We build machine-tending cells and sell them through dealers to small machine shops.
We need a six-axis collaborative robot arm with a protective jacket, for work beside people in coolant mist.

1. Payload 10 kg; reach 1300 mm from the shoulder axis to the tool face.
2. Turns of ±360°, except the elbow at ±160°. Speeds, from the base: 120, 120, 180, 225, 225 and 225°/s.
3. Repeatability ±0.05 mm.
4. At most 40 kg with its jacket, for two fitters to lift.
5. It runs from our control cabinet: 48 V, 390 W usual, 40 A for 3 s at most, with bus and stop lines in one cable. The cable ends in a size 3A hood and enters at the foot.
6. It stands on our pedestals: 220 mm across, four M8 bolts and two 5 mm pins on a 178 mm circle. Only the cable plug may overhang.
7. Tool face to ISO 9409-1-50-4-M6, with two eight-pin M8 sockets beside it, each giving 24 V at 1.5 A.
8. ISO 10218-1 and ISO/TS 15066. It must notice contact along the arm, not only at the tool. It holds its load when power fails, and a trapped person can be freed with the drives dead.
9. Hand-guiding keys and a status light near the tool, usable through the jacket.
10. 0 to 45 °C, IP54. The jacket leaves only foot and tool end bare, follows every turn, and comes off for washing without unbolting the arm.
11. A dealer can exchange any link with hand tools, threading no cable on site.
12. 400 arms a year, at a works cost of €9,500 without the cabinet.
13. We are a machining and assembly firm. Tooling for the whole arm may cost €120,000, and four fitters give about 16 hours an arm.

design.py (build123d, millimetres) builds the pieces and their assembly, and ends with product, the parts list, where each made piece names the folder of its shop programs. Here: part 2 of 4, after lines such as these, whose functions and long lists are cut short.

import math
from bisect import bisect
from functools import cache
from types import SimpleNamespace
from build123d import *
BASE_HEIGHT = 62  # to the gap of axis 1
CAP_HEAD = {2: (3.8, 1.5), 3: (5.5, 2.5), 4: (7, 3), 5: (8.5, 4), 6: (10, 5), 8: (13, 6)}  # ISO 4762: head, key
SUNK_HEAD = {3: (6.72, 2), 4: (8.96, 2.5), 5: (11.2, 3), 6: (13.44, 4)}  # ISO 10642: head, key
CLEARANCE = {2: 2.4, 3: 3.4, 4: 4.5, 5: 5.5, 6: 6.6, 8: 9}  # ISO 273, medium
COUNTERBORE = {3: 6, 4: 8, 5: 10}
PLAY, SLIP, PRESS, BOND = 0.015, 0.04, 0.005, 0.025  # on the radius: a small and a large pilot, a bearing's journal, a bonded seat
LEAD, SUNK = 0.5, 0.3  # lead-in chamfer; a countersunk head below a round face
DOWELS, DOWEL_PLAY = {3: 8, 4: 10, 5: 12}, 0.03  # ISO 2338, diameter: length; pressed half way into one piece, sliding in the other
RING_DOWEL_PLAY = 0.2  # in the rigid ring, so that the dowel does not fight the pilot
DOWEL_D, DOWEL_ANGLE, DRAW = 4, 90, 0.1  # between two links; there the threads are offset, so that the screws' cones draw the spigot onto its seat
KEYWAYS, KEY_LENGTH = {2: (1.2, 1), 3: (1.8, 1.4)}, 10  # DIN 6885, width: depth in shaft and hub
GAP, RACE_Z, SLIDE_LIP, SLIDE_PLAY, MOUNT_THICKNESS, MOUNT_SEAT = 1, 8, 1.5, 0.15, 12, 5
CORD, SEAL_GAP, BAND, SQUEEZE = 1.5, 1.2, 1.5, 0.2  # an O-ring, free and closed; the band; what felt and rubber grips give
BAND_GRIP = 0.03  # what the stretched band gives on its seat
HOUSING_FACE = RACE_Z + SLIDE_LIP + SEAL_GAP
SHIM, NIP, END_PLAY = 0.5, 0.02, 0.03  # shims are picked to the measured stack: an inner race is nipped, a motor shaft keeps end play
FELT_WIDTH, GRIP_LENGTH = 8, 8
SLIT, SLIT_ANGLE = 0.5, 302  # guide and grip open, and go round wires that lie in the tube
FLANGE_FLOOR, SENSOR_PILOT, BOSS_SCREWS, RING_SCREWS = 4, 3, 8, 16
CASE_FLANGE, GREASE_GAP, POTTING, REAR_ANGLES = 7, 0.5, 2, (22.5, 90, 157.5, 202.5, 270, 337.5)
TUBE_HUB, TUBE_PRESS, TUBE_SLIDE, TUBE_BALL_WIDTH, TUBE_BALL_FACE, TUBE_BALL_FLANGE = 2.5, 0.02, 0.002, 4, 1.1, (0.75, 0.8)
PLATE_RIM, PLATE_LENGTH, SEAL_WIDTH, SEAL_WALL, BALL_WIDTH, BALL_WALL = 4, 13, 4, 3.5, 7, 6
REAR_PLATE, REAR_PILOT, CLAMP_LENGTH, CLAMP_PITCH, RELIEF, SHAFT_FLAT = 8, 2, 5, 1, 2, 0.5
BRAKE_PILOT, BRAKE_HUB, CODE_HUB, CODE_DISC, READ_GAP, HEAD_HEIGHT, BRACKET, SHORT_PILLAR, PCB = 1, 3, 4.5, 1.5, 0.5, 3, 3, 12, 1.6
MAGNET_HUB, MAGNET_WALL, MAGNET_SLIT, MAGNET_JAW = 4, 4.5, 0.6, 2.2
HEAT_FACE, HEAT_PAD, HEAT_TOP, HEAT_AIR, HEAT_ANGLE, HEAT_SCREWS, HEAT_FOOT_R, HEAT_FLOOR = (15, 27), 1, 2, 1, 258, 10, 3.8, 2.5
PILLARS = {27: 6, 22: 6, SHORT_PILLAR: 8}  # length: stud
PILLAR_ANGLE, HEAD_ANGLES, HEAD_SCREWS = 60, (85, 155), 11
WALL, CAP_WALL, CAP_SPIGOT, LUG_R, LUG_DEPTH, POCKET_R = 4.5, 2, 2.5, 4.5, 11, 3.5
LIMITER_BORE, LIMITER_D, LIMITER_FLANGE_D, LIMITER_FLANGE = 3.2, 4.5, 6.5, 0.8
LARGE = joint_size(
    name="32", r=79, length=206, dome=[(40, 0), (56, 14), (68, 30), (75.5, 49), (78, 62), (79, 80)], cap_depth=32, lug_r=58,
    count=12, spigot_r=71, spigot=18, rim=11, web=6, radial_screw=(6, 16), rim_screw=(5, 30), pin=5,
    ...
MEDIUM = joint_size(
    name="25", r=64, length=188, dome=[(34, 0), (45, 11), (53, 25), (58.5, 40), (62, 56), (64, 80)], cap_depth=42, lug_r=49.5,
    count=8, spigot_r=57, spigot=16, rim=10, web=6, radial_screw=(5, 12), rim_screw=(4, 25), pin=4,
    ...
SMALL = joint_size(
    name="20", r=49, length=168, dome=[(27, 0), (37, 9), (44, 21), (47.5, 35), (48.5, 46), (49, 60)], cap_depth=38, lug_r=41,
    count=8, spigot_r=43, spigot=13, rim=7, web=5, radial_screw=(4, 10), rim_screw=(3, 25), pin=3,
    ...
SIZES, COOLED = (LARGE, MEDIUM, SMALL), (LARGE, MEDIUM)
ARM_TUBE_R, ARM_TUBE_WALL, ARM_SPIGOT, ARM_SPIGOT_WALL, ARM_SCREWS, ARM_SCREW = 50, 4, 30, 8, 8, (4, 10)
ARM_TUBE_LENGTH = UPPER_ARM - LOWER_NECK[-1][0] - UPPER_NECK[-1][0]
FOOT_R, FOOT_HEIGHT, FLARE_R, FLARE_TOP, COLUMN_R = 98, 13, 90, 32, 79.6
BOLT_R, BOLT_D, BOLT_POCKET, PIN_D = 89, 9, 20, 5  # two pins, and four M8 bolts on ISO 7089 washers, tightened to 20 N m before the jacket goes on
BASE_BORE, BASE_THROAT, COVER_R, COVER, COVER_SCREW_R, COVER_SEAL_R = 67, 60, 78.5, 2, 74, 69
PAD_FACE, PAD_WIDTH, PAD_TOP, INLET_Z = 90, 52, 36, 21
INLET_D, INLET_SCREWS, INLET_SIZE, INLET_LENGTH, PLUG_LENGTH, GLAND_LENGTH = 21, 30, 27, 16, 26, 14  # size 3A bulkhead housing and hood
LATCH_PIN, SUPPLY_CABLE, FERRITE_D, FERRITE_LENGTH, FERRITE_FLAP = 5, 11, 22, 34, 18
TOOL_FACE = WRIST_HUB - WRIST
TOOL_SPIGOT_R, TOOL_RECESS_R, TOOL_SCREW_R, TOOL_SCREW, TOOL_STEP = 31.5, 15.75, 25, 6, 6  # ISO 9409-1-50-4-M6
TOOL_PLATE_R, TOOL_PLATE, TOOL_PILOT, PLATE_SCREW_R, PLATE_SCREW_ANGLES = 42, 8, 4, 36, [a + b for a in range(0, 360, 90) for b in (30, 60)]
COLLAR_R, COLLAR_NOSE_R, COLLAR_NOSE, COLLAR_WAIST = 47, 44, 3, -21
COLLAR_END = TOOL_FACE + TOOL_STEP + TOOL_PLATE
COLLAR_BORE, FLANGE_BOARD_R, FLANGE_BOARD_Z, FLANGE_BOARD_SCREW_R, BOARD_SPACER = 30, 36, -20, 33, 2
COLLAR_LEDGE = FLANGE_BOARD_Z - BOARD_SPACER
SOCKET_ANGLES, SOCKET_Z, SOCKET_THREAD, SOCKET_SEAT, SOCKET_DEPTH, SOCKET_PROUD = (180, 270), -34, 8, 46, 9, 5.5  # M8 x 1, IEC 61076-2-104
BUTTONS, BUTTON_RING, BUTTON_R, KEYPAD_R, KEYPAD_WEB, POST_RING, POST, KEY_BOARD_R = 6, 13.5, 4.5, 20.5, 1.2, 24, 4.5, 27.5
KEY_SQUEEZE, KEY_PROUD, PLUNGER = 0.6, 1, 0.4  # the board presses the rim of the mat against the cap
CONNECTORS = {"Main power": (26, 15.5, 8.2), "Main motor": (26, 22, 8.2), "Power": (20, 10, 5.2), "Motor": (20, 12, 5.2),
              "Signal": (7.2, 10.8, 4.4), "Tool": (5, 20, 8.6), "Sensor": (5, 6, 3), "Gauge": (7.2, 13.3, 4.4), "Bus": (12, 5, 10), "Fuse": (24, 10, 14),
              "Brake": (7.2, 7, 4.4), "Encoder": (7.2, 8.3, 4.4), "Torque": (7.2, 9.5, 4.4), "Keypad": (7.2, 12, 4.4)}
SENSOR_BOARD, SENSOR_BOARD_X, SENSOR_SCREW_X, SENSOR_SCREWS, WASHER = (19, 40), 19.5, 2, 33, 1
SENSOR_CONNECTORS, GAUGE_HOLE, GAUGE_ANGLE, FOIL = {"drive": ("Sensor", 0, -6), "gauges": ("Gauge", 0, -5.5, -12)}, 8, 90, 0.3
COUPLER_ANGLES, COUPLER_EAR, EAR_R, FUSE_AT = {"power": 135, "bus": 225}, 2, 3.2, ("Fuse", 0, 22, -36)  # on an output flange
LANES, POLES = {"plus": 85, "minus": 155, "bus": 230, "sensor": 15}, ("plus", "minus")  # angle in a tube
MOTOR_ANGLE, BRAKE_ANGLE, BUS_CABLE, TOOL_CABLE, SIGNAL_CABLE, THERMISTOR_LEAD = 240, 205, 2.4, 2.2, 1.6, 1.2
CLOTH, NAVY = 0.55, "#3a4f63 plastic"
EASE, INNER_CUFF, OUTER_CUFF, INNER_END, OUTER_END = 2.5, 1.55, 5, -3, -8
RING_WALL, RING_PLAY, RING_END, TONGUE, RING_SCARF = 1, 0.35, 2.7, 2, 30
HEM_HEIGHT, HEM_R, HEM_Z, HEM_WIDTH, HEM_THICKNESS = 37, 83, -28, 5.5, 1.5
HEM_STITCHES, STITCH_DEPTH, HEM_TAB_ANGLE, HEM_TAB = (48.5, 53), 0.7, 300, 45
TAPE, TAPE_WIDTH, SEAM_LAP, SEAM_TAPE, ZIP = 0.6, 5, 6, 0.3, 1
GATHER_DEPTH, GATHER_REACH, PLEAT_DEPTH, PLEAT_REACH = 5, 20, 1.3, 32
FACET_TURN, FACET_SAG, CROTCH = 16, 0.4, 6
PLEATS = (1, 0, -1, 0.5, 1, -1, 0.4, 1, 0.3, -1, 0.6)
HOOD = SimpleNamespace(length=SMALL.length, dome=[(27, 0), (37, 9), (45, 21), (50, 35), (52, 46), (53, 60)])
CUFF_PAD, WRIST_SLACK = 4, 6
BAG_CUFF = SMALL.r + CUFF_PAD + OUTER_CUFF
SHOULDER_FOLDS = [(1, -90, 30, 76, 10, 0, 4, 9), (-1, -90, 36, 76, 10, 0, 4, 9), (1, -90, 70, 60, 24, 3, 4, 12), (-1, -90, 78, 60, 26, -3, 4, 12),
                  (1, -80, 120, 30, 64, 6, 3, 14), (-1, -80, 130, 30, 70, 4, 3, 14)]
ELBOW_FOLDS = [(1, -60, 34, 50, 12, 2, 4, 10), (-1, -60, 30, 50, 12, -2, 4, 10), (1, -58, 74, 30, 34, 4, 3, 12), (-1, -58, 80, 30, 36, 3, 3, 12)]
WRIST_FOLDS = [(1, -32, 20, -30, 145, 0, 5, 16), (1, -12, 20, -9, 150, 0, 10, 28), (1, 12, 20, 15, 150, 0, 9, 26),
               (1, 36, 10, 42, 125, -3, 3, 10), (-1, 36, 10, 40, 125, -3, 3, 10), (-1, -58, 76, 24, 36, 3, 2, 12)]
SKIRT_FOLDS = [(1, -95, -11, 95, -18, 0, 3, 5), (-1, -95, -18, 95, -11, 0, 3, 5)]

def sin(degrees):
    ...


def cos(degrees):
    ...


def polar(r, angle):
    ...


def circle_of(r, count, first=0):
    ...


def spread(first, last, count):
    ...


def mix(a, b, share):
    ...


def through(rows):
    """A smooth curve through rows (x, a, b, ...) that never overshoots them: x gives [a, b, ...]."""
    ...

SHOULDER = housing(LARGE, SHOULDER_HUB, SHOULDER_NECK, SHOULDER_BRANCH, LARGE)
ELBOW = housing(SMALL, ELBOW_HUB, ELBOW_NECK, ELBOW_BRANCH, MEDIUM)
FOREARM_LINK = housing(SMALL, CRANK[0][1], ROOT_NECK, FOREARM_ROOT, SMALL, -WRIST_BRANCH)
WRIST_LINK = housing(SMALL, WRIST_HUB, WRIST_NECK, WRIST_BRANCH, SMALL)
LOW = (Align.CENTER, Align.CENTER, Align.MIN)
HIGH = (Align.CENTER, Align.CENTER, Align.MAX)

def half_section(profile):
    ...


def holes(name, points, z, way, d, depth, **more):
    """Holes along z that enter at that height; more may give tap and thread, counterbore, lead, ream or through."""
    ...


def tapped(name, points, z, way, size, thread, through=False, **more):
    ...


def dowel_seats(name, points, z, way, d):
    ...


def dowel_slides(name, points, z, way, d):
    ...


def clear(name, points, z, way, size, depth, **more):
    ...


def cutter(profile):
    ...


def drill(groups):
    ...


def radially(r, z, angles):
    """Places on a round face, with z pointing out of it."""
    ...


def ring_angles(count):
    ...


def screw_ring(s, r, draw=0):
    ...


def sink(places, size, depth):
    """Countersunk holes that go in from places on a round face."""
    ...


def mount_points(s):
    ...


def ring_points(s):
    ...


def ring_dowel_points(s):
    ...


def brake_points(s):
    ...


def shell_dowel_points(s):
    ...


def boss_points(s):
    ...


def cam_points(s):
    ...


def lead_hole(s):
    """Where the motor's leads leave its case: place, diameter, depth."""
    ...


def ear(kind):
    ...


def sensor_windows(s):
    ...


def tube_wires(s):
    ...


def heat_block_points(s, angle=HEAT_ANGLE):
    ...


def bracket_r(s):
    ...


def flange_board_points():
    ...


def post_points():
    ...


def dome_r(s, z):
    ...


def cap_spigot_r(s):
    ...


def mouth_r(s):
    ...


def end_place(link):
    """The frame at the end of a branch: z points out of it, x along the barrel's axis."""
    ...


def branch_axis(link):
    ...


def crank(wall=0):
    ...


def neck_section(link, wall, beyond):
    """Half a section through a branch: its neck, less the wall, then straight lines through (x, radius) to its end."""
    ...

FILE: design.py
def housing_body(link, stock=0):
    """The outside as it is cast."""
    s, last = link.size, link.neck[-1][0]
    spigot = ARM_TUBE_R - ARM_TUBE_WALL - BOND + stock
    crown = [(r, s.length - d) for r, d in s.dome[:0:-1]]
    with BuildPart() as part:
        with BuildSketch(Plane.XZ):
            with BuildLine():
                Spline(*crown, tangents=[(0, 1), (-1, 1.2)])
                Polyline(crown[-1], (0, crown[-1][1]), (0, -10), (s.r, -10), crown[0])
            make_face()
        revolve(axis=Axis.Z)
        add(part.part.rotate(Axis.Z, 180), mode=Mode.REPLACE)
        split(bisect_by=Plane.XY.offset(s.seam_z + CAP_SPIGOT + stock), keep=Keep.BOTTOM)
        if link is FOREARM_LINK:
            add(crank())
        revolve(neck_section(link, 0, [(link.end, link.socket.r)] if link.socket else [(last, spigot), (link.end, spigot)]), branch_axis(link))
        with Locations((0, 0, HOUSING_FACE - stock)):
            Cylinder(s.r + 0.2, 30, align=HIGH, mode=Mode.SUBTRACT)
    return part.part


def branch_bore(link, stock=0):
    return link.socket.spigot_r - stock if link.socket else ARM_TUBE_R - ARM_TUBE_WALL - ARM_SPIGOT_WALL


def housing_room(link, stock=0, past=1):
    """The hollow, with that much stock on the seats, running so far past the three mouths."""
    s, n, top = link.size, link.socket, link.size.seam_z + CAP_SPIGOT
    ledge, throat = s.shell_step + MOUNT_THICKNESS, s.gear_case_r + 1.5
    wall = [(dome_r(s, z) - WALL - 0.3, z) for z in spread(s.length - s.dome[-1][1], s.seam_z - 5, 3)]
    if n:
        floor, collar = link.end - n.spigot, n.spigot_r - n.rim - 1
        beyond = [(floor - 7, min(collar, link.girth(floor - 7)[0] - 1.5 * WALL)), (floor + stock, collar), (floor + stock, branch_bore(link, stock))]
    else:
        beyond = [(link.neck[-1][0] - 5, branch_bore(link))]
    with BuildPart() as part:
        revolve(neck_section(link, WALL, beyond + [(link.end + past, branch_bore(link, stock))]), branch_axis(link))
        if link is FOREARM_LINK:
            add(crank(WALL))
        Cylinder(s.r - 1, ledge, align=LOW, mode=Mode.SUBTRACT)  # the seat and its ledge run all round
        revolve(half_section([(0, HOUSING_FACE - past), (s.shell_r - stock, HOUSING_FACE - past), (s.shell_r - stock, s.shell_step - stock),
                              (throat, s.shell_step - stock), (throat, ledge), (wall[0][0], ledge), *wall, (mouth_r(s), s.seam_z - 1),
                              (mouth_r(s), top + past), (0, top + past)]).rotate(Axis.Z, 180), Axis.Z)
        with BuildSketch(Plane.XY.offset(top - LUG_DEPTH)):  # lugs for the cap's screws
            with PolarLocations(s.lug_r + 10, 4, 45):
                SlotCenterToCenter(20, 2 * LUG_R)
            if s in COOLED:
                with PolarLocations(bracket_r(s) + HEAT_AIR, 1, HEAT_ANGLE):  # ledge for the heat block
                    RectangleRounded(30, HEAT_SCREWS + 2 * HEAT_FOOT_R, 2, align=(Align.MIN, Align.CENTER))
        extrude(amount=LUG_DEPTH + stock + (0 if stock else past), mode=Mode.SUBTRACT)
    return part.part


def lug_points(s):
    return circle_of(s.lug_r, 4, 45)


def housing_holes(s):
    return [tapped("cartridge", mount_points(s), s.shell_step, 1, s.mount_screw[0], MOUNT_THICKNESS, True),
            dowel_seats("cartridge dowel", shell_dowel_points(s), s.shell_step, 1, s.pin),
            tapped("lugs", lug_points(s) + heat_block_points(s) * (s in COOLED), s.lug_z, -1, 3, 7)]


def socket_holes(n):
    return [dowel_slides("dowel", [polar(n.dowel_r, DOWEL_ANGLE)], -n.spigot, -1, DOWEL_D)]


def cut_socket(n, place):
    """A socket's lead-in, band seat, dowel hole and screw ring; place is its frame."""
    seat, r = -n.spigot, n.r - BAND
    axis = Axis.Z.located(place)
    revolve(place * half_section([(r, seat), (n.r + 1, seat), (n.r + 1, 1), (r, 1)]), axis, mode=Mode.SUBTRACT)
    with Locations(place):
        Cone(n.spigot_r - LEAD, n.spigot_r + LEAD, 2 * LEAD, align=HIGH, mode=Mode.SUBTRACT)
        drill(socket_holes(n))
        sink(screw_ring(n, r), n.radial_screw[0], r - n.spigot_r + 1)


def arm_screw_ring(r):
    return radially(r, -ARM_SPIGOT / 2, ring_angles(ARM_SCREWS))


def make_housing(link):
    s, r = link.size, ARM_TUBE_R - ARM_TUBE_WALL
    with BuildPart() as part:
        add(housing_body(link))
        add(housing_room(link), mode=Mode.SUBTRACT)
        revolve(half_section([(cap_spigot_r(s), s.seam_z), (s.r, s.seam_z), (s.r, s.length), (cap_spigot_r(s), s.length)]), Axis.Z, mode=Mode.SUBTRACT)
        with Locations((0, 0, HOUSING_FACE)):
            Cone(s.shell_r + LEAD, s.shell_r - LEAD, 2 * LEAD, align=LOW, mode=Mode.SUBTRACT)
        drill(housing_holes(s))
        if link.socket:
            cut_socket(link.socket, end_place(link))
        else:
            revolve(end_place(link) * half_section([(r - 2 * LEAD, LEAD), (r + LEAD, -2 * LEAD), (r + LEAD, LEAD)]), branch_axis(link), mode=Mode.SUBTRACT)
            with Locations(*(end_place(link) * place for place in arm_screw_ring(r))):
                Cylinder(ARM_SCREW[0] / 2, ARM_SPIGOT_WALL + 1, align=HIGH, mode=Mode.SUBTRACT)
    return part.part


def arm_tube_profile():
    seat, bore, end = ARM_TUBE_R - ARM_TUBE_WALL, ARM_TUBE_R - ARM_TUBE_WALL - 1, ARM_TUBE_LENGTH
    return [(seat, 0, LEAD), (ARM_TUBE_R, 0, LEAD), (ARM_TUBE_R, end, LEAD), (seat, end, LEAD), (seat, end - ARM_SPIGOT - 1),
            (bore, end - ARM_SPIGOT - 2), (bore, ARM_SPIGOT + 2), (seat, ARM_SPIGOT + 1)]


def arm_tube_screws(r):
    return [Pos(0, 0, z) * place for z in (ARM_SPIGOT, ARM_TUBE_LENGTH) for place in arm_screw_ring(r)]


def make_arm_tube():
    with BuildPart() as part:
        revolve(half_section(arm_tube_profile()), Axis.Z)
        sink(arm_tube_screws(ARM_TUBE_R), ARM_SCREW[0], ARM_TUBE_WALL + 1)
    return part.part


# ---- Caps

def cap_body(s):
    rim = s.seam_z + SEAL_GAP
    with BuildPart() as part:
        with BuildSketch(Plane.XZ):
            with BuildLine():
                ring = (s.dome[1][0], s.length - s.dome[1][1])
                middle = (rim + ring[1]) / 2
                ThreePointArc((dome_r(s, rim), rim), (dome_r(s, middle), middle), ring)
                Polyline(ring, (s.dome[0][0], s.length), (0, s.length), (0, rim), (dome_r(s, rim), rim))
            make_face()
        revolve(axis=Axis.Z)
    return part.part


def cap_room(s, keypad=False):
    """The cap's hollow, between its screw bosses."""
    rim, floor, top, bore = s.seam_z + SEAL_GAP, s.seam_z + CAP_SPIGOT, s.length - CAP_WALL, cap_spigot_r(s) + 0.15
    with BuildPart() as part:
        with BuildSketch(Plane.XZ):
            with BuildLine():
                ring = (s.dome[1][0] - 0.75 * CAP_WALL, s.length - s.dome[1][1] - 0.65 * CAP_WALL)
                middle = (floor + ring[1]) / 2
                ThreePointArc((bore, floor + 1), (dome_r(s, middle) - 1.15 * CAP_WALL, middle), ring)
                Polyline(ring, (s.dome[0][0] - 0.4 * CAP_WALL, top), (0, top), (0, rim - 1), (bore + 0.1, rim - 1), (bore, floor + 1))
            make_face()
            fillet([corner for corner in vertices() if corner.X > 1 and corner.Y > middle], CAP_WALL)
        revolve(axis=Axis.Z)
        with BuildSketch(Plane.XY.offset(floor)):
            with PolarLocations(s.lug_r + 8, 4, 45):
                SlotCenterToCenter(16, 2 * (POCKET_R + 1.5))
        extrude(amount=s.cap_depth, taper=-1, mode=Mode.SUBTRACT)
        if keypad:
            with Locations(*((x, y, top - POST) for x, y in post_points())):
                Cone(2.3, 2.5, POST + 1, align=LOW, mode=Mode.SUBTRACT)
                Cylinder(0.85, POST + 0.9, align=LOW)
    return part.part


def cap_openings(s, keypad=False):
    """Screw pockets and holes, and the buttons' holes."""
    seat = s.seam_z + CAP_SPIGOT + CAP_WALL
    with BuildPart() as part:
        with BuildSketch(Plane.XY.offset(seat)):
            with PolarLocations(s.lug_r + 8, 4, 45):
                SlotCenterToCenter(16, 2 * POCKET_R)
        extrude(amount=s.cap_depth, taper=-1)
        with Locations(*((x, y, seat) for x, y in lug_points(s))):
            Cylinder(LIMITER_D / 2, CAP_WALL, align=HIGH)
        if keypad:
            with Locations(*((x, y, s.length - CAP_WALL) for x, y in button_points())):
                Cone(BUTTON_R + 0.25, BUTTON_R + 0.35, CAP_WALL + 1, align=LOW)
    return part.part


def make_cap(s, keypad=False):
    with BuildPart() as part:
        add(cap_body(s))
        add(cap_room(s, keypad), mode=Mode.SUBTRACT)
        add(cap_openings(s, keypad), mode=Mode.SUBTRACT)
    return part.part


def button_points():
    """Six buttons round the status light."""
    return circle_of(BUTTON_RING, BUTTONS, 30) + [(0, 0)]


def keypad_body():
    with BuildPart() as part:
        with Locations((0, 0, -KEY_SQUEEZE)):
            Cone(KEYPAD_R, KEYPAD_R - 0.2, POST + KEY_SQUEEZE, align=LOW)
        with Locations(*((x, y, POST) for x, y in button_points())):
            Cone(BUTTON_R, BUTTON_R - 0.1, CAP_WALL + KEY_PROUD, align=LOW)
        chamfer(part.edges().group_by(Axis.Z)[-1], 0.4)
    return part.part


def keypad_room():
    with BuildPart() as part:
        with Locations((0, 0, -KEY_SQUEEZE)):
            Cone(KEYPAD_R - 1.5, KEYPAD_R - 1.7, POST + KEY_SQUEEZE - KEYPAD_WEB, align=LOW)
        with Locations(*((x, y, POST - KEYPAD_WEB) for x, y in button_points()[:BUTTONS])):  # plungers over the switches
            Cone(1.4, 1.5, PLUNGER, align=HIGH, mode=Mode.SUBTRACT)
    return part.part


def make_keypad():
    with BuildPart() as part:
        add(keypad_body())
        add(keypad_room(), mode=Mode.SUBTRACT)
    return part.part


# ---- Base, with its connector pad toward +x

def base_body(stock=0):
    with BuildPart() as part:
        with BuildSketch(Plane.XZ):
            with BuildLine():
                Polyline((COLUMN_R, FLARE_TOP), (LARGE.r, BASE_HEIGHT + stock), (0, BASE_HEIGHT + stock), (0, -stock), (FOOT_R + stock / 7, -stock), (FOOT_R, FOOT_HEIGHT - 1))
                RadiusArc((FOOT_R, FOOT_HEIGHT - 1), (FOOT_R - 3, FOOT_HEIGHT + 2), -3)
                Line((FOOT_R - 3, FOOT_HEIGHT + 2), (FLARE_R, FOOT_HEIGHT + 3))
                RadiusArc((FLARE_R, FOOT_HEIGHT + 3), (COLUMN_R, FLARE_TOP), 20)
            make_face()
        revolve(axis=Axis.Z)
        with BuildSketch(Plane((0, 0, -stock), (0, 1, 0), (1, 0, 0))):
            Trapezoid(PAD_WIDTH + 2, PAD_TOP + stock, 88, align=(Align.CENTER, Align.MIN))
            fillet(vertices().group_by(Axis.Y)[-1], 4)
        extrude(amount=PAD_FACE + 2 * stock)
        split(bisect_by=Plane((PAD_FACE + stock, 0, PAD_TOP), z_dir=(1, 0, stock / 100)), keep=Keep.BOTTOM)
    return part.part


def base_room_section(stock=0, past=1):
    floor = BASE_HEIGHT - LARGE.spigot
    with BuildSketch(Plane.XZ) as sketch:
        Polygon((0, -past), (BASE_BORE, -past), (BASE_BORE, floor - 12), (BASE_THROAT, floor - 7), (BASE_THROAT, floor + stock),
                (LARGE.spigot_r - stock, floor + stock), (LARGE.spigot_r - stock, BASE_HEIGHT + past), (0, BASE_HEIGHT + past), align=None)
        fillet(vertices().sort_by_distance((BASE_BORE, floor - 12, 0))[0], WALL)
    return sketch.sketch


def cover_points():
    return circle_of(COVER_SCREW_R, 8, 22.5)


def cover_recess():
    """The cover's seat, and the O-ring's step inside its screws."""
    r, seat, step = COVER_R + 0.3, COVER + 0.5, COVER_SEAL_R + CORD
    return [(r, 0), (r, seat), (step, seat), (step, seat + SEAL_GAP)]


def base_holes():
    return [holes("bolts", circle_of(BOLT_R, 4, 45), 0, 1, BOLT_D, FOOT_HEIGHT, through=True),
            holes("pins", circle_of(BOLT_R, 2, 90), 0, 1, PIN_D, 8, ream=True),
            tapped("cover", cover_points(), COVER + 0.5, 1, 3, 7)]


def inlet_place():
    return Plane((PAD_FACE, 0, INLET_Z), (0, 1, 0), (1, 0, 0)).location


def inlet_holes():
    return [holes("inlet", [(0, 0)], 0, -1, INLET_D, PAD_FACE - BASE_BORE + 2, through=True), tapped("inlet", circle_of(INLET_SCREWS / 2, 2), 0, -1, 3, 8)]


def bolt_pocket_r():
    """The middle of a bolt's pocket, which clears the column and takes a socket of 17."""
    return BOLT_R + 1


def make_base():
    with BuildPart() as part:
        add(base_body())
        revolve(base_room_section(), Axis.Z, mode=Mode.SUBTRACT)
        add(cutter(cover_recess()), mode=Mode.SUBTRACT)
        with BuildSketch(Plane.XY.offset(FOOT_HEIGHT)):
            with PolarLocations(bolt_pocket_r() + 10, 4, 45):
                SlotCenterToCenter(20, BOLT_POCKET)
        extrude(amount=BASE_HEIGHT, mode=Mode.SUBTRACT)
        drill(base_holes())
        with Locations(inlet_place()):
            drill(inlet_holes())
        cut_socket(LARGE, Pos(0, 0, BASE_HEIGHT))
    return part.part


def make_base_cover():
    with BuildPart() as part:
        with BuildSketch():
            Circle(COVER_R)
        extrude(amount=COVER)
        with Locations(*((x, y, COVER) for x, y in cover_points())):
            CounterSinkHole(CLEARANCE[3] / 2, SUNK_HEAD[3][0] / 2, counter_sink_angle=90)
    return part.part


# ---- Flange unit

def flange_collar_profile():
    s, step, well, gland = SMALL, COLLAR_END + COLLAR_NOSE, FLANGE_BOARD_R + 0.5, COLLAR_BORE + CORD + 0.5
    return [(COLLAR_BORE, COLLAR_END + SEAL_GAP, 0.3), (gland, COLLAR_END + SEAL_GAP), (gland, COLLAR_END),
            (COLLAR_NOSE_R, COLLAR_END, 1), (COLLAR_NOSE_R, step), (COLLAR_R, step, 0.8), (COLLAR_R, COLLAR_WAIST),
            (s.r, -s.spigot - 1.5), (s.r, -s.spigot), (s.r - BAND, -s.spigot), (s.r - BAND, 0), (s.spigot_r, 0, LEAD), (s.spigot_r, -s.spigot),
            (well, -s.spigot, LEAD), (well, COLLAR_LEDGE), (COLLAR_BORE, COLLAR_LEDGE)]


def plate_points():
    return [polar(PLATE_SCREW_R, a) for a in PLATE_SCREW_ANGLES]


def flange_collar_holes():
    return [tapped("tool flange", plate_points(), COLLAR_END, 1, 4, 9.5), dowel_seats("tool flange dowel", [(PLATE_SCREW_R, 0)], COLLAR_END, 1, DOWEL_D),
            tapped("board", flange_board_points(), COLLAR_LEDGE, -1, 3, 5.5), *socket_holes(SMALL)]


def make_flange_collar():
    s = SMALL
    with BuildPart() as part:
        revolve(half_section(flange_collar_profile()), Axis.Z)
        drill(flange_collar_holes())
        sink(screw_ring(s, s.r - BAND), s.radial_screw[0], s.r - s.spigot_r)
        with Locations(*radially(SOCKET_SEAT, SOCKET_Z, SOCKET_ANGLES)):
            Cylinder(SOCKET_THREAD / 2 + 1, 2, align=LOW, mode=Mode.SUBTRACT)
            Cylinder(SOCKET_THREAD / 2, SOCKET_SEAT - COLLAR_BORE + 1, align=HIGH, mode=Mode.SUBTRACT)
    return part.part


def tool_flange_profile():
    plate, back = TOOL_FACE + TOOL_STEP, COLLAR_END + TOOL_PILOT
    return [(TOOL_RECESS_R, TOOL_FACE, LEAD), (TOOL_SPIGOT_R, TOOL_FACE, LEAD), (TOOL_SPIGOT_R, plate), (TOOL_PLATE_R, plate, 1.2), (TOOL_PLATE_R, COLLAR_END, 0.3),
            (COLLAR_BORE - PLAY, COLLAR_END), (COLLAR_BORE - PLAY, back, LEAD), (0, back), (0, plate), (TOOL_RECESS_R, plate)]


def tool_flange_holes():
    return [tapped("tool", circle_of(TOOL_SCREW_R, 4, 45), TOOL_FACE, 1, TOOL_SCREW, 10, lead=0.3),
            holes("tool dowel", [polar(TOOL_SCREW_R, 180)], TOOL_FACE, 1, TOOL_SCREW, 6, ream=True, lead=LEAD),
            clear("collar", plate_points(), TOOL_FACE + TOOL_STEP, 1, 4, TOOL_PLATE, counterbore=(COUNTERBORE[4], 4), lead=0.3),
            dowel_slides("collar dowel", [(PLATE_SCREW_R, 0)], COLLAR_END, -1, DOWEL_D)]


def make_tool_flange():
    with BuildPart() as part:
        revolve(half_section(tool_flange_profile()), Axis.Z)
        drill(tool_flange_holes())
    return part.part


# ---- Bought parts

def hexagon(across, z, height, mode=Mode.SUBTRACT):
    with BuildSketch(Plane.XY.offset(z)) as sketch:
        RegularPolygon(across / 2, 6, major_radius=False)
    extrude(sketch.sketch, height, mode=mode)


def make_cap_screw(d, length):
    head, key = CAP_HEAD[d]
    with BuildPart() as part:
        Cylinder(head / 2, d, align=LOW)
        Cylinder(d / 2, length, align=HIGH)
        hexagon(key, d, -0.55 * d)
    return part.part


def make_sunk_screw(d, length):
    head, key = SUNK_HEAD[d]
    with BuildPart() as part:
        revolve(half_section([(0, -length), (d / 2, -length), (d / 2, (d - head) / 2), (head / 2, 0), (0, 0)]), Axis.Z)
        hexagon(key, 0, -0.4 * d)
    return part.part


def make_set_screw():
    with BuildPart() as part:
        Cylinder(1.5, 4, align=HIGH)
        hexagon(1.5, 0, -1.5)
    return part.part


def make_tapping_screw():
    with BuildPart() as part:
        Cylinder(2.1, 1.8, align=LOW)
        Cylinder(1.1, 6.5, align=HIGH)
        with Locations((0, 0, 1.8)):
            Box(2, 0.5, 1.6, mode=Mode.SUBTRACT)
            Box(0.5, 2, 1.6, mode=Mode.SUBTRACT)
    return part.part


def make_ring(inner, outer, z, height):
    with BuildPart() as part:
        revolve(half_section([(inner, z), (outer, z), (outer, z + height), (inner, z + height)]), Axis.Z)
    return part.part


def make_spacer():
    return make_ring(1.1, 2, 0, WASHER)


def make_board_spacer():
    return make_ring(1.6, 3, 0, BOARD_SPACER)


def make_lead_guard():
    """Closes round the gauges' lead once its plug is through the hole; its slit is left out"""
    return make_ring(SIGNAL_CABLE / 2, (GAUGE_HOLE + SQUEEZE) / 2, 0, GRIP_LENGTH)


def make_motor_grommet(s):
    """Lines the hole in the motor case; its slit is left out"""
    _, d, depth = lead_hole(s)
    return make_ring(d / 2 - 1, (d + SQUEEZE) / 2, 1.5 - depth, GRIP_LENGTH)


def make_dowel(d):
    with BuildPart() as part:
        Cylinder(d / 2 + PRESS, DOWELS[d], align=LOW)
        chamfer(part.edges().filter_by(GeomType.CIRCLE), 0.4)
    return part.part


def make_key(width):
    with BuildPart() as part:
        with BuildSketch():
            SlotOverall(KEY_LENGTH, width)
        extrude(amount=width)
    return part.part


def make_thermal_pad():
    with BuildPart() as part:
        Box(*HEAT_FACE, HEAT_PAD, align=LOW)
    return part.part


def magnet_screw_place(s):
    return Pos(MAGNET_JAW, -s.journal_r - 2.3, s.magnet_z + CODE_DISC + 2.2) * Rot(0, 90, 0)


def make_magnet_ring(s):
    """A code ring on a slit hub, which one screw draws shut on the cable tube."""
    z, back, hub = s.magnet_z, s.magnet_z + CODE_DISC, s.journal_r + MAGNET_WALL
    with BuildPart() as part:
        revolve(half_section([(s.journal_r, z), (s.code_r, z), (s.code_r, back), (hub, back), (hub, back + MAGNET_HUB), (s.journal_r, back + MAGNET_HUB)]), Axis.Z)
        with Locations((0, 0, back)):
            Box(MAGNET_SLIT, 2 * hub, MAGNET_HUB, align=(Align.CENTER, Align.MAX, Align.MIN), mode=Mode.SUBTRACT)
            Box(3 * hub, 2 * hub, 0.3, align=(Align.CENTER, Align.MAX, Align.MIN), mode=Mode.SUBTRACT)
        with Locations(magnet_screw_place(s)):
            Box(4.4, 4.2, hub, align=LOW, mode=Mode.SUBTRACT)
            Cylinder(CLEARANCE[2] / 2, MAGNET_JAW, align=HIGH, mode=Mode.SUBTRACT)
            Cylinder(1, 7, align=HIGH, mode=Mode.SUBTRACT)
    return part.part


def make_band(s):
    return make_ring(s.r - BAND - BAND_GRIP, s.r, -s.spigot, s.spigot + RACE_Z)


def zip_gap(r):
    """Room for the zip, from that radius outward, toward +x."""
    with Locations((r, 0, 0)):
        Box(10, 2 * SEAM_LAP + 0.4, 30, align=(Align.MIN, Align.CENTER, Align.CENTER), mode=Mode.SUBTRACT)


def scarf(r):
    """A slanted cut at the zip: the ring opens with its sleeve, and the ends of hoop and track ride over each other."""
    with Locations((r, 0, 0)):
        Box(20, 0.6, 30, rotation=(RING_SCARF, 0, 0), mode=Mode.SUBTRACT)


def make_cuff_elastic(s, pad=0, zipped=True):
    with BuildPart() as part:
        add(make_ring(s.r, s.r + pad + INNER_CUFF - CLOTH, INNER_END - TAPE_WIDTH, TAPE_WIDTH))
        if pad:
            add(make_ring(s.r, s.r + pad, INNER_END, RING_END - INNER_END))
        if zipped:
            zip_gap(s.r - 1)
    return part.part


def make_cuff_track(s, pad=0):
    """A grooved ring that sits on the band or its pad, with its skirt stitched over the inner cuff"""
    r, side = s.r + pad, TONGUE / 2 + RING_PLAY
    top, floor = r + OUTER_CUFF - CLOTH - RING_WALL - RING_PLAY, r + RING_WALL
    with BuildPart() as part:
        revolve(half_section([(r + INNER_CUFF, OUTER_END), (top, OUTER_END), (top, -side, 0.3), (floor, -side), (floor, side), (top, side, 0.3), (top, RING_END),
                              (r, RING_END), (r, INNER_END), (r + INNER_CUFF, INNER_END)]).rotate(Axis.Z, 180), Axis.Z)
        scarf(r)
    return part.part


def make_cuff_hoop(s, pad=0):
    """Stitched into the outer cuff, which it keeps round. Its tongue is captive in the track while the zip is shut, and the two make a labyrinth"""
    r, side = s.r + pad, TONGUE / 2
    outer, tip = r + OUTER_CUFF - CLOTH, r + RING_WALL + RING_PLAY
    inner = outer - RING_WALL
    with BuildPart() as part:
        revolve(half_section([(inner, OUTER_END), (outer, OUTER_END), (outer, RING_END), (inner, RING_END), (inner, side), (tip, side, 0.3), (tip, -side, 0.3),
                              (inner, -side)]).rotate(Axis.Z, 180), Axis.Z)
        zip_gap(outer - ZIP - 0.5)
        scarf(r)
    return part.part


def make_flange_hem():
    r = COLLAR_R + CLOTH + HEM_THICKNESS
    with BuildPart() as part:
        add(make_ring(r - HEM_THICKNESS, r, HEM_Z, HEM_WIDTH))
        tab = half_section([(r, HEM_Z), (r + HEM_THICKNESS, HEM_Z), (r + HEM_THICKNESS, HEM_Z + HEM_WIDTH), (r, HEM_Z + HEM_WIDTH)])
        revolve(tab.rotate(Axis.Z, HEM_TAB_ANGLE), Axis.Z, HEM_TAB)  # the closure's lapped end
    return part.part


def make_shaft_shim(s):
    outer = s.rear_r + BALL_WALL
    return make_ring(outer - 2.5, outer - 0.1, s.case_end - REAR_PILOT + BALL_WIDTH + END_PLAY, SHIM)


def make_felt_ring(s):
    """Keeps the gear's grease from creeping along the cable tube to brake and encoders."""
    return make_ring(s.tube_r - SQUEEZE, s.shaft_bore, s.plate_z - 2, FELT_WIDTH)


def make_cable_grip(s):
    """Holds each wire at the tube's output end, so that the joint's twist stays inside the tube."""
    with BuildPart() as part:
        with BuildSketch():
            Circle(s.tube_bore + SQUEEZE)
            for wire, d in tube_wires(s).items():
                with Locations(lane(s, wire)):
                    Circle(d / 2, mode=Mode.SUBTRACT)
                    Rectangle(s.tube_bore, SLIT / 2, rotation=LANES[wire], align=(Align.MIN, Align.CENTER), mode=Mode.SUBTRACT)
        extrude(amount=GRIP_LENGTH)
    return part.part


def make_o_ring(r):
    z = CORD / 2
    with BuildPart() as part:
        revolve(half_section([(r, -z, 0.45), (r + CORD, -z, 0.45), (r + CORD, z, 0.45), (r, z, 0.45)]), Axis.Z)  # round cord
    return part.part


def make_race(inner, outer, width, face, side, edge=LEAD):
    r, middle, ridge = outer if side > 0 else inner, (inner + outer) / 2 + 0.02 * side, (outer - inner) / 5
    land = r - side * face
    with BuildPart() as part:
        revolve(half_section([(r, 0, edge), (r, width, edge), (land, width), (middle, width - 0.6), (middle, width / 2 + ridge), (middle + ridge, width / 2),
                              (middle, width / 2 - ridge), (middle, 0.6), (land, 0)]), Axis.Z)
    return part.part


def make_ball_race(bore, side):
    return make_race(bore / 2, bore / 2 + BALL_WALL, BALL_WIDTH, 2, side)


def make_roller_race(s, side):
    return make_race(s.race_in, s.race_out, s.race_width, s.race_face, side)


def make_shaft_seal(s):
    r, outer = s.front_r, s.front_r + SEAL_WALL
    with BuildPart() as part:
        revolve(half_section([(outer - 1, 0), (outer, 0), (outer, SEAL_WIDTH, LEAD), (r + 0.8, SEAL_WIDTH), (r - 0.1, 1), (r + 0.7, 0.6),
                              (r + 1.5, SEAL_WIDTH - 1), (outer - 1, SEAL_WIDTH - 1)]), Axis.Z)
    return part.part


def make_flexspline(s):
    z, r, teeth = s.cup_z, s.cup_r, s.ring_z
    with BuildPart() as part:
        revolve(half_section([(s.boss_bore, z, LEAD), (s.boss_r, z), (s.boss_r, z + s.boss - 0.7), (r, z + s.boss - 0.7, 1), (r, teeth), (r + 0.6, teeth),
                              (r + 0.6, s.plate_z - 0.5), (r - 0.6, s.plate_z - 0.5), (r - 0.6, z + s.boss, 0.6), (s.boss_bore, z + s.boss)]), Axis.Z)
        drill([clear("hub", boss_points(s), z, 1, s.boss_screw[0], s.boss)])
    return part.part

def make_rigid_ring(s):
    z, bore = s.ring_z, s.cup_r + 0.7
    with BuildPart() as part:
        revolve(half_section([(bore, z, LEAD), (s.ring_r, z, LEAD), (s.ring_r, s.plate_z, LEAD), (bore, s.plate_z)]), Axis.Z)
        drill([clear("shell", ring_points(s), z, 1, s.ring_screw[0], s.ring_width), holes("dowel", ring_dowel_points(s), z, 1, s.pin + RING_DOWEL_PLAY, s.ring_width)])
    return part.part


def make_wave_generator(s):
    # The cam is oval and the two splines differ by two teeth; all three are drawn round
    front, back, r = s.ring_z, s.plate_z - 1, s.cup_r - 0.7
    with BuildPart() as part:
        revolve(half_section([(s.shaft_bore, front), (r - 5, front), (r - 5, front + 1), (r - 1.5, front + 1), (r - 1.5, front), (r, front, LEAD), (r, back),
                              (s.front_r + PLAY, back), (s.front_r + PLAY, back - 2), (s.shaft_bore, back - 2)]), Axis.Z)
        drill([clear("shaft", cam_points(s), front, 1, 3, s.ring_width)])
    return part.part


def make_stator(s):
    bore, slots = s.rotor_r + 0.5, 18
    with BuildPart() as part:
        add(make_ring(bore, s.stator_r, s.stack_z, s.stack))
        with BuildSketch(Plane.XY.offset(s.stack_z - s.winding)):
            with PolarLocations((bore + s.stator_r - 1) / 2, slots):
                Rectangle(s.stator_r - bore - 3, 0.3 * bore)
        extrude(amount=s.stack + 2 * s.winding)
    return part.part


def make_rotor(s):
    poles = 16
    with BuildPart() as part:
        revolve(half_section([(s.seat_r, s.stack_z, LEAD), (s.rotor_r, s.stack_z), (s.rotor_r, s.stack_end), (s.seat_r, s.stack_end)]), Axis.Z)
        with BuildSketch(Plane.XY.offset(s.stack_z)):
            with PolarLocations(s.rotor_r, poles):
                Rectangle(2.4, 1)
        extrude(amount=s.stack, mode=Mode.SUBTRACT)
    return part.part


def make_brake(s):
    bore, z, end, slot = s.rear_r + BRAKE_HUB + 0.5, s.brake_z - BRAKE_PILOT, s.brake_end, s.brake_r - 6.5
    with BuildPart() as part:
        revolve(half_section([(bore, z), (s.brake_r, z, 0.2), (s.brake_r, end, LEAD), (bore, end), (bore, end - 1.9), (slot, end - 1.9),
                              (slot, end - 4.1), (bore, end - 4.1)]), Axis.Z)
        drill([clear("plate", brake_points(s), z, 1, 3, s.brake_length)])
    return part.part


def make_brake_disc(s):
    # The keyed hub stands between rear bearing and code disc. The disc floats on its splines; here the two are one
    hub, z, end, disc = s.rear_r + BRAKE_HUB, s.case_end - REAR_PILOT + BALL_WIDTH, s.brake_end, s.brake_r - 7
    with BuildPart() as part:
        revolve(half_section([(s.rear_r, z, LEAD), (hub, z, 1), (hub, end - 4), (disc, end - 4), (disc, end - 2), (hub, end - 2),
                              (hub, s.code_z), (s.rear_r, s.code_z)]), Axis.Z)
        Box(s.rear_r + KEYWAYS[s.key][1], s.key, s.code_z, align=(Align.MIN, Align.CENTER, Align.MIN), mode=Mode.SUBTRACT)
    return part.part


def code_hub_r(s):
    return s.rear_r - SHAFT_FLAT + 4


def make_code_disc(s):
    z, hub = s.code_z + CODE_HUB, code_hub_r(s)
    with BuildPart() as part:
        revolve(half_section([(s.rear_r, s.code_z, 0.3), (hub, s.code_z), (hub, z), (s.code_r, z), (s.code_r, z + CODE_DISC), (s.rear_r, z + CODE_DISC)]), Axis.Z)
        with Locations(*radially(hub, s.flat_z, [0])):
            Cylinder(1.5, 5, align=HIGH, mode=Mode.SUBTRACT)
    return part.part


def make_read_head(counter=False):
    with BuildPart() as part:
        with BuildSketch():
            with Locations((-2.5, 0)):
                Rectangle(11, HEAD_SCREWS + (9 if counter else 5))
            with GridLocations(1, HEAD_SCREWS, 1, 2):
                Circle(CLEARANCE[2] / 2, mode=Mode.SUBTRACT)
        extrude(amount=HEAD_HEIGHT)
    return part.part


def tube_ball_z(s):
    return s.bracket_z + BRACKET + TUBE_BALL_FLANGE[1] - TUBE_BALL_WIDTH


def make_tube_race(s, side):
    outer, (high, wide) = s.tube_ball[1] / 2, TUBE_BALL_FLANGE
    with BuildPart() as part:
        add(make_race(s.journal_r, outer + PRESS, TUBE_BALL_WIDTH, TUBE_BALL_FACE, side, 0.2))
        if side > 0:
            add(make_ring(outer - LEAD, outer + high, TUBE_BALL_WIDTH - wide, wide))
    return part.part


def wave_spring_length(s):
    return s.magnet_z - tube_ball_z(s) - TUBE_BALL_WIDTH


def make_wave_spring(s):
    """Between magnet ring and inner race, where it takes the bearing's play out; its waves are left out"""
    return make_ring(s.journal_r + 0.1, s.journal_r + TUBE_BALL_FACE, 0, wave_spring_length(s))


def make_limiter():
    """Carries a cap screw's force to the lug; its flange holds the cap down."""
    bore, body, flange = LIMITER_BORE / 2, LIMITER_D / 2 + 0.02, LIMITER_FLANGE_D / 2
    with BuildPart() as part:
        revolve(half_section([(bore, -CAP_WALL), (body, -CAP_WALL), (body, 0), (flange, 0), (flange, LIMITER_FLANGE), (bore, LIMITER_FLANGE)]), Axis.Z)
    return part.part


def make_pillar(length):
    with BuildPart() as part:
        hexagon(5.5, 0, length, Mode.ADD)
        Cylinder(1.5, PILLARS[length], align=HIGH)
        with Locations((0, 0, length)):
            Cylinder(1.5, 7, align=HIGH, mode=Mode.SUBTRACT)
    return part.part


def make_connector(kind):
    """A keyed header with its plug in it."""
    length, width, height = CONNECTORS[kind]
    with BuildPart() as part:
        Box(length, width, height, align=LOW)
        chamfer(part.edges().filter_by(Axis.X if length > height else Axis.Z).group_by(Axis.Y)[-1], 1)
    return part.part


def make_gauge_foil(s):
    with BuildPart() as part:
        with BuildSketch(Plane.XY.offset(s.sensor_z)):
            Circle(s.hub_r - 0.2)
            Circle(s.hub_r - 1.4, mode=Mode.SUBTRACT)
            with PolarLocations((s.hub_r + s.rim_r) / 2 - 0.6, 4):
                Rectangle(s.rim_r - s.hub_r, s.spoke - 1)
        extrude(amount=-FOIL)
    return part.part


def gauge_lead_point(s):
    return polar(s.hub_r - 0.8, GAUGE_ANGLE + 180)


def make_potting(s):
    """Soft rubber, cast round a mandrel: it covers gauges and lead joints, fills the four windows and hugs the cable tube, which shuts the gear's grease room."""
    with BuildPart() as part:
        with BuildSketch(Plane.XY.offset(s.sensor_z)):
            Circle(s.rim_r - 0.2)
            Circle(s.tube_r - SQUEEZE, mode=Mode.SUBTRACT)
            with Locations(gauge_lead_point(s)):
                Circle(SIGNAL_CABLE / 2, mode=Mode.SUBTRACT)
        extrude(amount=-POTTING)
        extrude(sensor_windows(s), SENSOR_PILOT + s.sensor_rim, dir=(0, 0, 1))
        add(make_gauge_foil(s), mode=Mode.SUBTRACT)
    return part.part


def make_holder(kind):
    """A pair of in-line plugs, or a fuse, in a clip with one ear."""
    x, y = ear(kind)
    with BuildPart() as part:
        add(make_connector(kind))
        with BuildSketch():
            SlotCenterPoint((x, y / 2), (x, y), 2 * EAR_R)
            with Locations((x, y)):
                Circle(CLEARANCE[3] / 2, mode=Mode.SUBTRACT)
        extrude(amount=COUPLER_EAR)
    return part.part


def make_inlet():
    with BuildPart() as part:
        with BuildSketch():
            side = [(INLET_SIZE / 2 - 2, -INLET_SIZE / 2), (INLET_SCREWS / 2 + 6, 0), (INLET_SIZE / 2 - 2, INLET_SIZE / 2)]
            Polygon(*side, *((-x, -y) for x, y in side), align=None)  # the flange tapers to its two screws
            fillet(vertices(), 4)
            with Locations(*circle_of(INLET_SCREWS / 2, 2)):
                Circle(CLEARANCE[3] / 2, mode=Mode.SUBTRACT)
        extrude(amount=3)
        with BuildSketch():
            RectangleRounded(INLET_SIZE - 4, INLET_SIZE - 4, 3)
        extrude(amount=INLET_LENGTH)
        Cylinder(INLET_D / 2 - 0.5, 12, align=HIGH)
        with Locations((0, 0, INLET_LENGTH - LATCH_PIN)):  # the latch's two pins
            Cylinder(1.5, INLET_SIZE - 1.8, rotation=(90, 0, 0))
    return part.part


def make_supply_plug():
    with BuildPart() as part:
        with BuildSketch():
            RectangleRounded(INLET_SIZE, INLET_SIZE, 4)
        extrude(amount=PLUG_LENGTH)
        with Locations((0, INLET_SIZE / 2, 0), (0, -INLET_SIZE / 2, 0)):  # the latch's two arms
            Box(10, 3, 16)
        with Locations((0, 0, -LATCH_PIN)):
            Cylinder(1.55, 2 * INLET_SIZE, rotation=(90, 0, 0), mode=Mode.SUBTRACT)
        hexagon(22, PLUG_LENGTH, 5, Mode.ADD)
        revolve(half_section([(0, PLUG_LENGTH), (10, PLUG_LENGTH), (10, PLUG_LENGTH + GLAND_LENGTH, 3), (0, PLUG_LENGTH + GLAND_LENGTH)]), Axis.Z)
    return part.part


def make_ferrite():
    with BuildPart() as part:
        revolve(half_section([(SUPPLY_CABLE / 2, 0), (FERRITE_D / 2, 0, 1), (FERRITE_D / 2, FERRITE_LENGTH, 1), (SUPPLY_CABLE / 2, FERRITE_LENGTH)]), Axis.Z)
        with Locations(*(place for z in (5, FERRITE_LENGTH - 5) for place in radially(FERRITE_D / 2, z, (70, 110, 250, 290)))):  # latch windows
            Box(4, 2, 4, mode=Mode.SUBTRACT)
        with Locations(*radially(FERRITE_D / 2, FERRITE_LENGTH / 2, (45, 135, 225, 315))):  # slots round the hinge and latch flaps
            Box(FERRITE_FLAP, 0.7, 2, mode=Mode.SUBTRACT)
        with Locations(*(place for side in (-1, 1) for place in radially(FERRITE_D / 2, (FERRITE_LENGTH + side * FERRITE_FLAP) / 2, (0, 180)))):
            Box(0.7, FERRITE_D, FERRITE_D * (1 - cos(45)), mode=Mode.SUBTRACT)
        with Locations(*radially(SUPPLY_CABLE / 2 + 0.2, 0, (90, 270))):  # tabs for a cable tie
            Box(8, 5, 1.5, align=LOW)
    return part.part


def make_tool_socket():
    with BuildPart() as part:
        Cylinder(SOCKET_THREAD / 2, SOCKET_DEPTH, align=HIGH)
        Cylinder(SOCKET_THREAD / 2 + 0.6, SOCKET_PROUD, align=LOW)
        with Locations((0, 0, SOCKET_PROUD)):
            Cylinder(SOCKET_THREAD / 2, 4.5, align=HIGH, mode=Mode.SUBTRACT)
    return part.part


def make_socket_cap():
    with BuildPart() as part:
        revolve(half_section([(0, -3.5), (SOCKET_THREAD / 2, -3.5), (SOCKET_THREAD / 2, 0), (5, 0), (5, 4.5, 0.6), (0, 4.5)]), Axis.Z)
        with PolarLocations(5, 16):
            Box(0.6, 0.6, 5, align=LOW, mode=Mode.SUBTRACT)
    return part.part


# ---- Jacket: each sleeve is draped over its link, creased along its folds, and parted at its two lengthwise seams

def blend(a, b, width):
    """The smaller of two distances, rounded where they come within width of each other."""
    return min(a, b) - max(width - abs(a - b), 0) ** 2 / (4 * width)


def ramp(share):
    share = min(max(share, 0), 1)
    return share * share * (3 - 2 * share)


def over_barrel(s, x0=0, z0=0):
    """Distance from cloth that lies on a barrel and its cap."""
    deep = s.dome[-1][1]
    flat, (r1, d1) = s.dome[0][0], s.dome[1]
    crown = through([(math.atan2(r, deep - d), math.hypot(r, deep - d)) for r, d in [(2 * flat - r1, -d1), *s.dome]])

    def distance(x, y, z):
        r, up = math.hypot(x - x0, y), max(z - z0 - s.length + deep, 0)
        return max(math.hypot(r, up) - crown(round(math.atan2(r, up), 3))[0], up - deep) - EASE
    return distance


def drawn_in(crown, cuff, height):
    """Over a barrel, and narrowing toward its cuff."""
    barrel, taper = over_barrel(crown), max(crown.dome[-1][0] + EASE - cuff, 0)
    return lambda x, y, z: barrel(x, y, z) + taper * ramp(1 - z / height)


def over_branch(link, slack):
    return lambda x, y, z: math.hypot(max(25 - x, 0), y, z - link.hub) - min(link.girth(x)[0] + EASE, link.socket.r + INNER_CUFF) - slack


def over_rows(rows):
    section = through(rows)

    def distance(x, y, z):
        y0, y1, z0, z1 = section(x)
        half = (y1 - y0) / 2
        return math.hypot(1.5 * max(rows[0][0] - x, x - rows[-1][0], 0), y - (y0 + y1) / 2, (2 * z - z0 - z1) / (z1 - z0) * half) - half
    return distance


def crease(fold, view):
    """A fold as a function of a place on the cloth: how far that lies beside the crest, and how far it is lifted."""
    side, u0, v0, u1, v1, bow, height, width = fold
    du, dv, length = u1 - u0, v1 - v0, math.hypot(u1 - u0, v1 - v0)

    def at(point):
        u, v, depth = view(*point)
        share = ((u - u0) * du + (v - v0) * dv) / length ** 2
        if not 0 < share < 1 or side * depth <= 0:
            return None, 0
        aside = ((v - v0) * du - (u - u0) * dv) / length - 4 * bow * share * (1 - share)
        out = min(abs(aside) / width, 1)
        return aside, height * ramp(5 * share) * ramp(5 - 5 * share) * ramp(side * depth / 22) * (1 - out) ** 2 * (1 + 0.4 * out)
    return at


def cap_edge(s, x0=0, z0=0):
    """The cloth breaks over the edge of a cap's flat."""
    return lambda p: (math.hypot(p[0] - x0, p[1]) - s.dome[0][0] if p[2] > z0 + s.length - 15 else None, 0)


def stitch_row(z):
    """A row of stitches draws the cloth in all round."""
    return lambda p: (p[2] - z, -STITCH_DEPTH * max(1 - abs(p[2] - z), 0))


def from_side(folds):
    return [crease(fold, lambda x, y, z: (x, z, y)) for fold in folds]


def drape(shapes, stations, cuffs, rounding):
    """The smooth cloth as a function of station and angle. A station is (number, x and z of a point beyond the inner seam,
    direction from there across the sleeve, distance to its middle); cuffs are (radius, straight length, run-in) at both ends."""
    def distance(*point):
        nearest = shapes[0](*point)
        for shape in shapes[1:]:
            nearest = blend(nearest, shape(*point), rounding)
        return nearest

    @cache
    def cloth(station, angle):
        k = min(max(bisect([row[0] for row in stations], station), 1), len(stations) - 1)
        _, px, pz, way, reach = mix(stations[k - 1], stations[k], (station - stations[k - 1][0]) / (stations[k][0] - stations[k - 1][0]))
        cx, cz, dx, dy, dz = px + reach * cos(way), pz + reach * sin(way), cos(way) * cos(angle), sin(angle), sin(way) * cos(angle)
        r, off, slope = reach, distance(cx + reach * dx, reach * dy, cz + reach * dz), 1
        for _ in range(12):
            if abs(off) > 0.002:
                step = -off / slope
                r += step
                now = distance(cx + r * dx, r * dy, cz + r * dz)
                off, slope = now, min(max((now - off) / step, 0.3), 2)
        if cos(angle) < -0.5:
            r = blend(r, (2.5 - reach) / cos(angle), 2)
        slack = 1
        for (radius, straight, run_in), away in zip(cuffs, (station - stations[0][0], stations[-1][0] - station)):
            free = ramp((away - straight) / run_in)
            r, slack = radius + (r - radius) * free, slack * free
        return (cx + r * dx, r * dy, cz + r * dz), Vector(dx, dy, dz) * slack * (ramp((reach + r * cos(angle) - 2.5) / 20) if way != 90 else 1)
    return cloth


def facing(a, b, c):
    (ux, uy, uz), (vx, vy, vz) = ([q - p for p, q in zip(a, corner)] for corner in (b, c))
    normal = (uy * vz - uz * vy, uz * vx - ux * vz, ux * vy - uy * vx)
    length = math.hypot(*normal) or 1
    return [part / length for part in normal]


def eased(points, lining, facets, loose):
    """Fewer, larger facets where the cloth lies smooth: a loose point merges into the neighbour that turns its facets least."""
    first = {facet: facing(*(points[key] for key in facet)) for facet in facets}
    around = {key: set() for key in points}
    for facet in facets:
        for key in facet:
            around[key].add(facet)

    def neighbours(key):
        return {corner for facet in around[key] for corner in facet} - {key}

    def merged(key, to):
        pairs = [(old, tuple(to if corner == key else corner for corner in old)) for old in sorted(around[key]) if to not in old]
        worst = 0
        for old, new in pairs:
            normal = facing(*(points[corner] for corner in new))
            sag = sum(n * (p - q) for n, p, q in zip(normal, points[key], points[to]))
            worst = max(worst, math.dist(normal, first[old]) / sin(FACET_TURN), abs(sag) / FACET_SAG)
            if worst >= 1 or math.dist(normal, facing(*(lining[corner] for corner in new))) > sin(FACET_TURN):
                return 1, []
        return worst, pairs
    for key in 2 * sorted(loose, key=lambda key: (1 - key[0] % 2, key[1] % 2, key)):
        worst, pairs = min((merged(key, to) for to in neighbours(key) & loose if len(neighbours(key) & neighbours(to)) == 2), default=(1, []))
        if worst < 1:
            for facet in list(around[key]):
                for corner in facet:
                    around[corner].remove(facet)
            for old, new in pairs:
                first[new] = first[old]
                for corner in new:
                    around[corner].add(new)
    return sorted(set().union(*around.values()))


def sleeve(shapes, stations, cuffs, rows, angles, creases, gathers=(), rounding=14):
    """A net of points over the cloth, so many rows between each two gathers, with its threads drawn onto the creases."""
    cloth = drape(shapes, stations, cuffs, rounding)
    cuts = [lambda a: stations[0], *map(through, gathers), lambda a: stations[-1]]
    steps = [(k, i / count) for k, count in enumerate(rows) for i in range(count)] + [(len(rows) - 1, 1)]
    spot = {(i, j): (cuts[k](abs(a))[0] * (1 - t) + cuts[k + 1](abs(a))[0] * t, a) for i, (k, t) in enumerate(steps) for j, a in enumerate(angles)}
    crest = {}
    for line in creases:
        aside = {key: line(cloth(*place)[0])[0] for key, place in spot.items()}
        pulls = [(aside[i, j] / (aside[i, j] - aside[to]), (i, j), to) for i, j in spot if aside[i, j]
                 for to in [(i, j - 1), (i, j + 1)] * bool(angles[j] % 180) + [(i - 1, j), (i + 1, j)] * bool(steps[i][1] % 1)
                 if (aside.get(to) or 0) * aside[i, j] < 0]
        for share, key, to in sorted(pulls):
            if share <= 0.5 and key not in crest and to not in crest:
                spot[key], crest[key] = mix(spot[key], spot[to], share), line
    outside = {}
    for (i, j), (station, angle) in spot.items():
        point, way = cloth(station, angle)
        lift = sum(line(point)[1] for line in creases)
        if gathers:
            away, k = min((abs(station - cut(abs(angle))[0]), k) for k, cut in enumerate(cuts[1:-1]))
            pleat = PLEAT_DEPTH * PLEATS[(j + 3 * k) % len(PLEATS)] * ramp(2 - 2 * away / PLEAT_REACH)
            lift = (lift + pleat) * ramp(0.3 + away / 12) - GATHER_DEPTH * max(1 - away / GATHER_REACH, 0) ** 2
        outside[i, j] = Vector(point) + way * lift
    crotch = [(i, j) for i, j in spot if 1 < i < len(steps) - 3 and abs(angles[j]) > 120 and (outside[i - 1, j] - outside[i + 1, j]).length < CROTCH]
    for i, j in 30 * crotch:  # where the threads crowd, the cloth pulls itself smooth
        outside[i, j] = (outside[i - 1, j] + outside[i + 1, j]) / 2
    facets, normal = [], {key: Vector() for key in spot}
    for i, j in ((i, j) for i, j in spot if (i + 1, j + 1) in spot):
        a, b, c, d = (i, j), (i + 1, j), (i + 1, j + 1), (i, j + 1)
        if crest.get(b, 0) == crest.get(d) or crest.get(a, 0) != crest.get(c) and (outside[a] - outside[c]).length > (outside[b] - outside[d]).length:
            a, b, c, d = b, c, d, a
        facets += [(a, b, c), (a, c, d)]
    for a, b, c in facets:
        sides = outside[b] - outside[a], outside[c] - outside[b], outside[a] - outside[c]
        square = sides[0].cross(sides[1]).normalized()
        for k, key in enumerate((a, b, c)):
            normal[key] += square * (180 - sides[k - 1].get_angle(sides[k]))
    inside = {(i, j): outside[i, j] - Vector(n.X, n.Y * bool(angles[j] % 180), n.Z).normalized() * CLOTH for (i, j), n in normal.items()}
    facets = eased(*({key: tuple(point) for key, point in side.items()} for side in (outside, inside)), facets,
                   {(i, j) for i, j in spot if steps[i][1] % 1 and angles[j] % 180 and 1 < i < len(steps) - 3})
    return SimpleNamespace(outside=outside, inside=inside, facets=facets, angles=angles, rows=rows)


def half(net, side):
    """The facets of one panel, and its four borders in turn: a cuff, a seam, the other cuff, the other seam."""
    columns, rows = [j for j, a in enumerate(net.angles) if a * side >= 0], range(sum(net.rows) + 1)
    borders = [[(0, j) for j in columns], [(i, columns[-1]) for i in rows], [(rows[-1], j) for j in columns[::-1]], [(i, columns[0]) for i in rows[::-1]]]
    return [facet for facet in net.facets if all(j in columns for _, j in facet)], borders


def strip(one, other):
    return [facet for a, b, c, d in zip(one, one[1:], other[1:], other) for facet in ((a, b, c), (a, c, d))]


def sewn(polygons):
    faces = [Face(Wire.make_polygon(corners)) for corners in polygons]
    patches = [patch for k in range(0, len(faces), 400) for patch in Face.sew_faces(faces[k:k + 400])]
    return Solid(Shell([face for patch in patches for face in patch]))


def hood(link, crown, outer, inner, folds, slack=0):
    """Cloth over a barrel and its side branch: in at one cuff, round the cap, out at the other."""
    s = link.size
    x, z, turn = outer + 3, 4, 360
    stations = [(0, x, OUTER_END, 180, x), (10, x, z, 180, x), (150, x, z, 135, 1.27 * x), (turn - 20, x, z, 90, link.hub - z),
                (turn, link.end + INNER_END, z, 90, link.hub - z)]
    return sleeve([drawn_in(crown, outer, link.hub), over_branch(link, slack)], stations, [(outer, 10, 15), (inner, 20, 10)], [36], spread(-180, 180, 48),
                  [cap_edge(s), *from_side(folds)], rounding=10)


@cache
def shoulder_sleeve():
    return hood(SHOULDER, LARGE, LARGE.r + OUTER_CUFF, LARGE.r + INNER_CUFF, SHOULDER_FOLDS)


@cache
def elbow_sleeve():
    return hood(ELBOW, HOOD, BAG_CUFF, MEDIUM.r + INNER_CUFF, ELBOW_FOLDS)


@cache
def wrist_sleeve():
    return hood(WRIST_LINK, HOOD, SMALL.r + OUTER_CUFF, SMALL.r + CUFF_PAD + INNER_CUFF, WRIST_FOLDS, WRIST_SLACK)


@cache
def base_sleeve():
    reach, radius = LARGE.r + 30, LARGE.r + INNER_CUFF
    stations = [(z, reach, z, 180, reach) for z in (HEM_HEIGHT - BASE_HEIGHT, INNER_END)]
    creases = [stitch_row(z - BASE_HEIGHT) for z in HEM_STITCHES] + from_side(SKIRT_FOLDS)
    return sleeve([lambda x, y, z: math.hypot(x, y) - HEM_R], stations, [(HEM_R, 6, 2), (radius, 5.2, 3)], [17], spread(-180, 180, 56), creases)
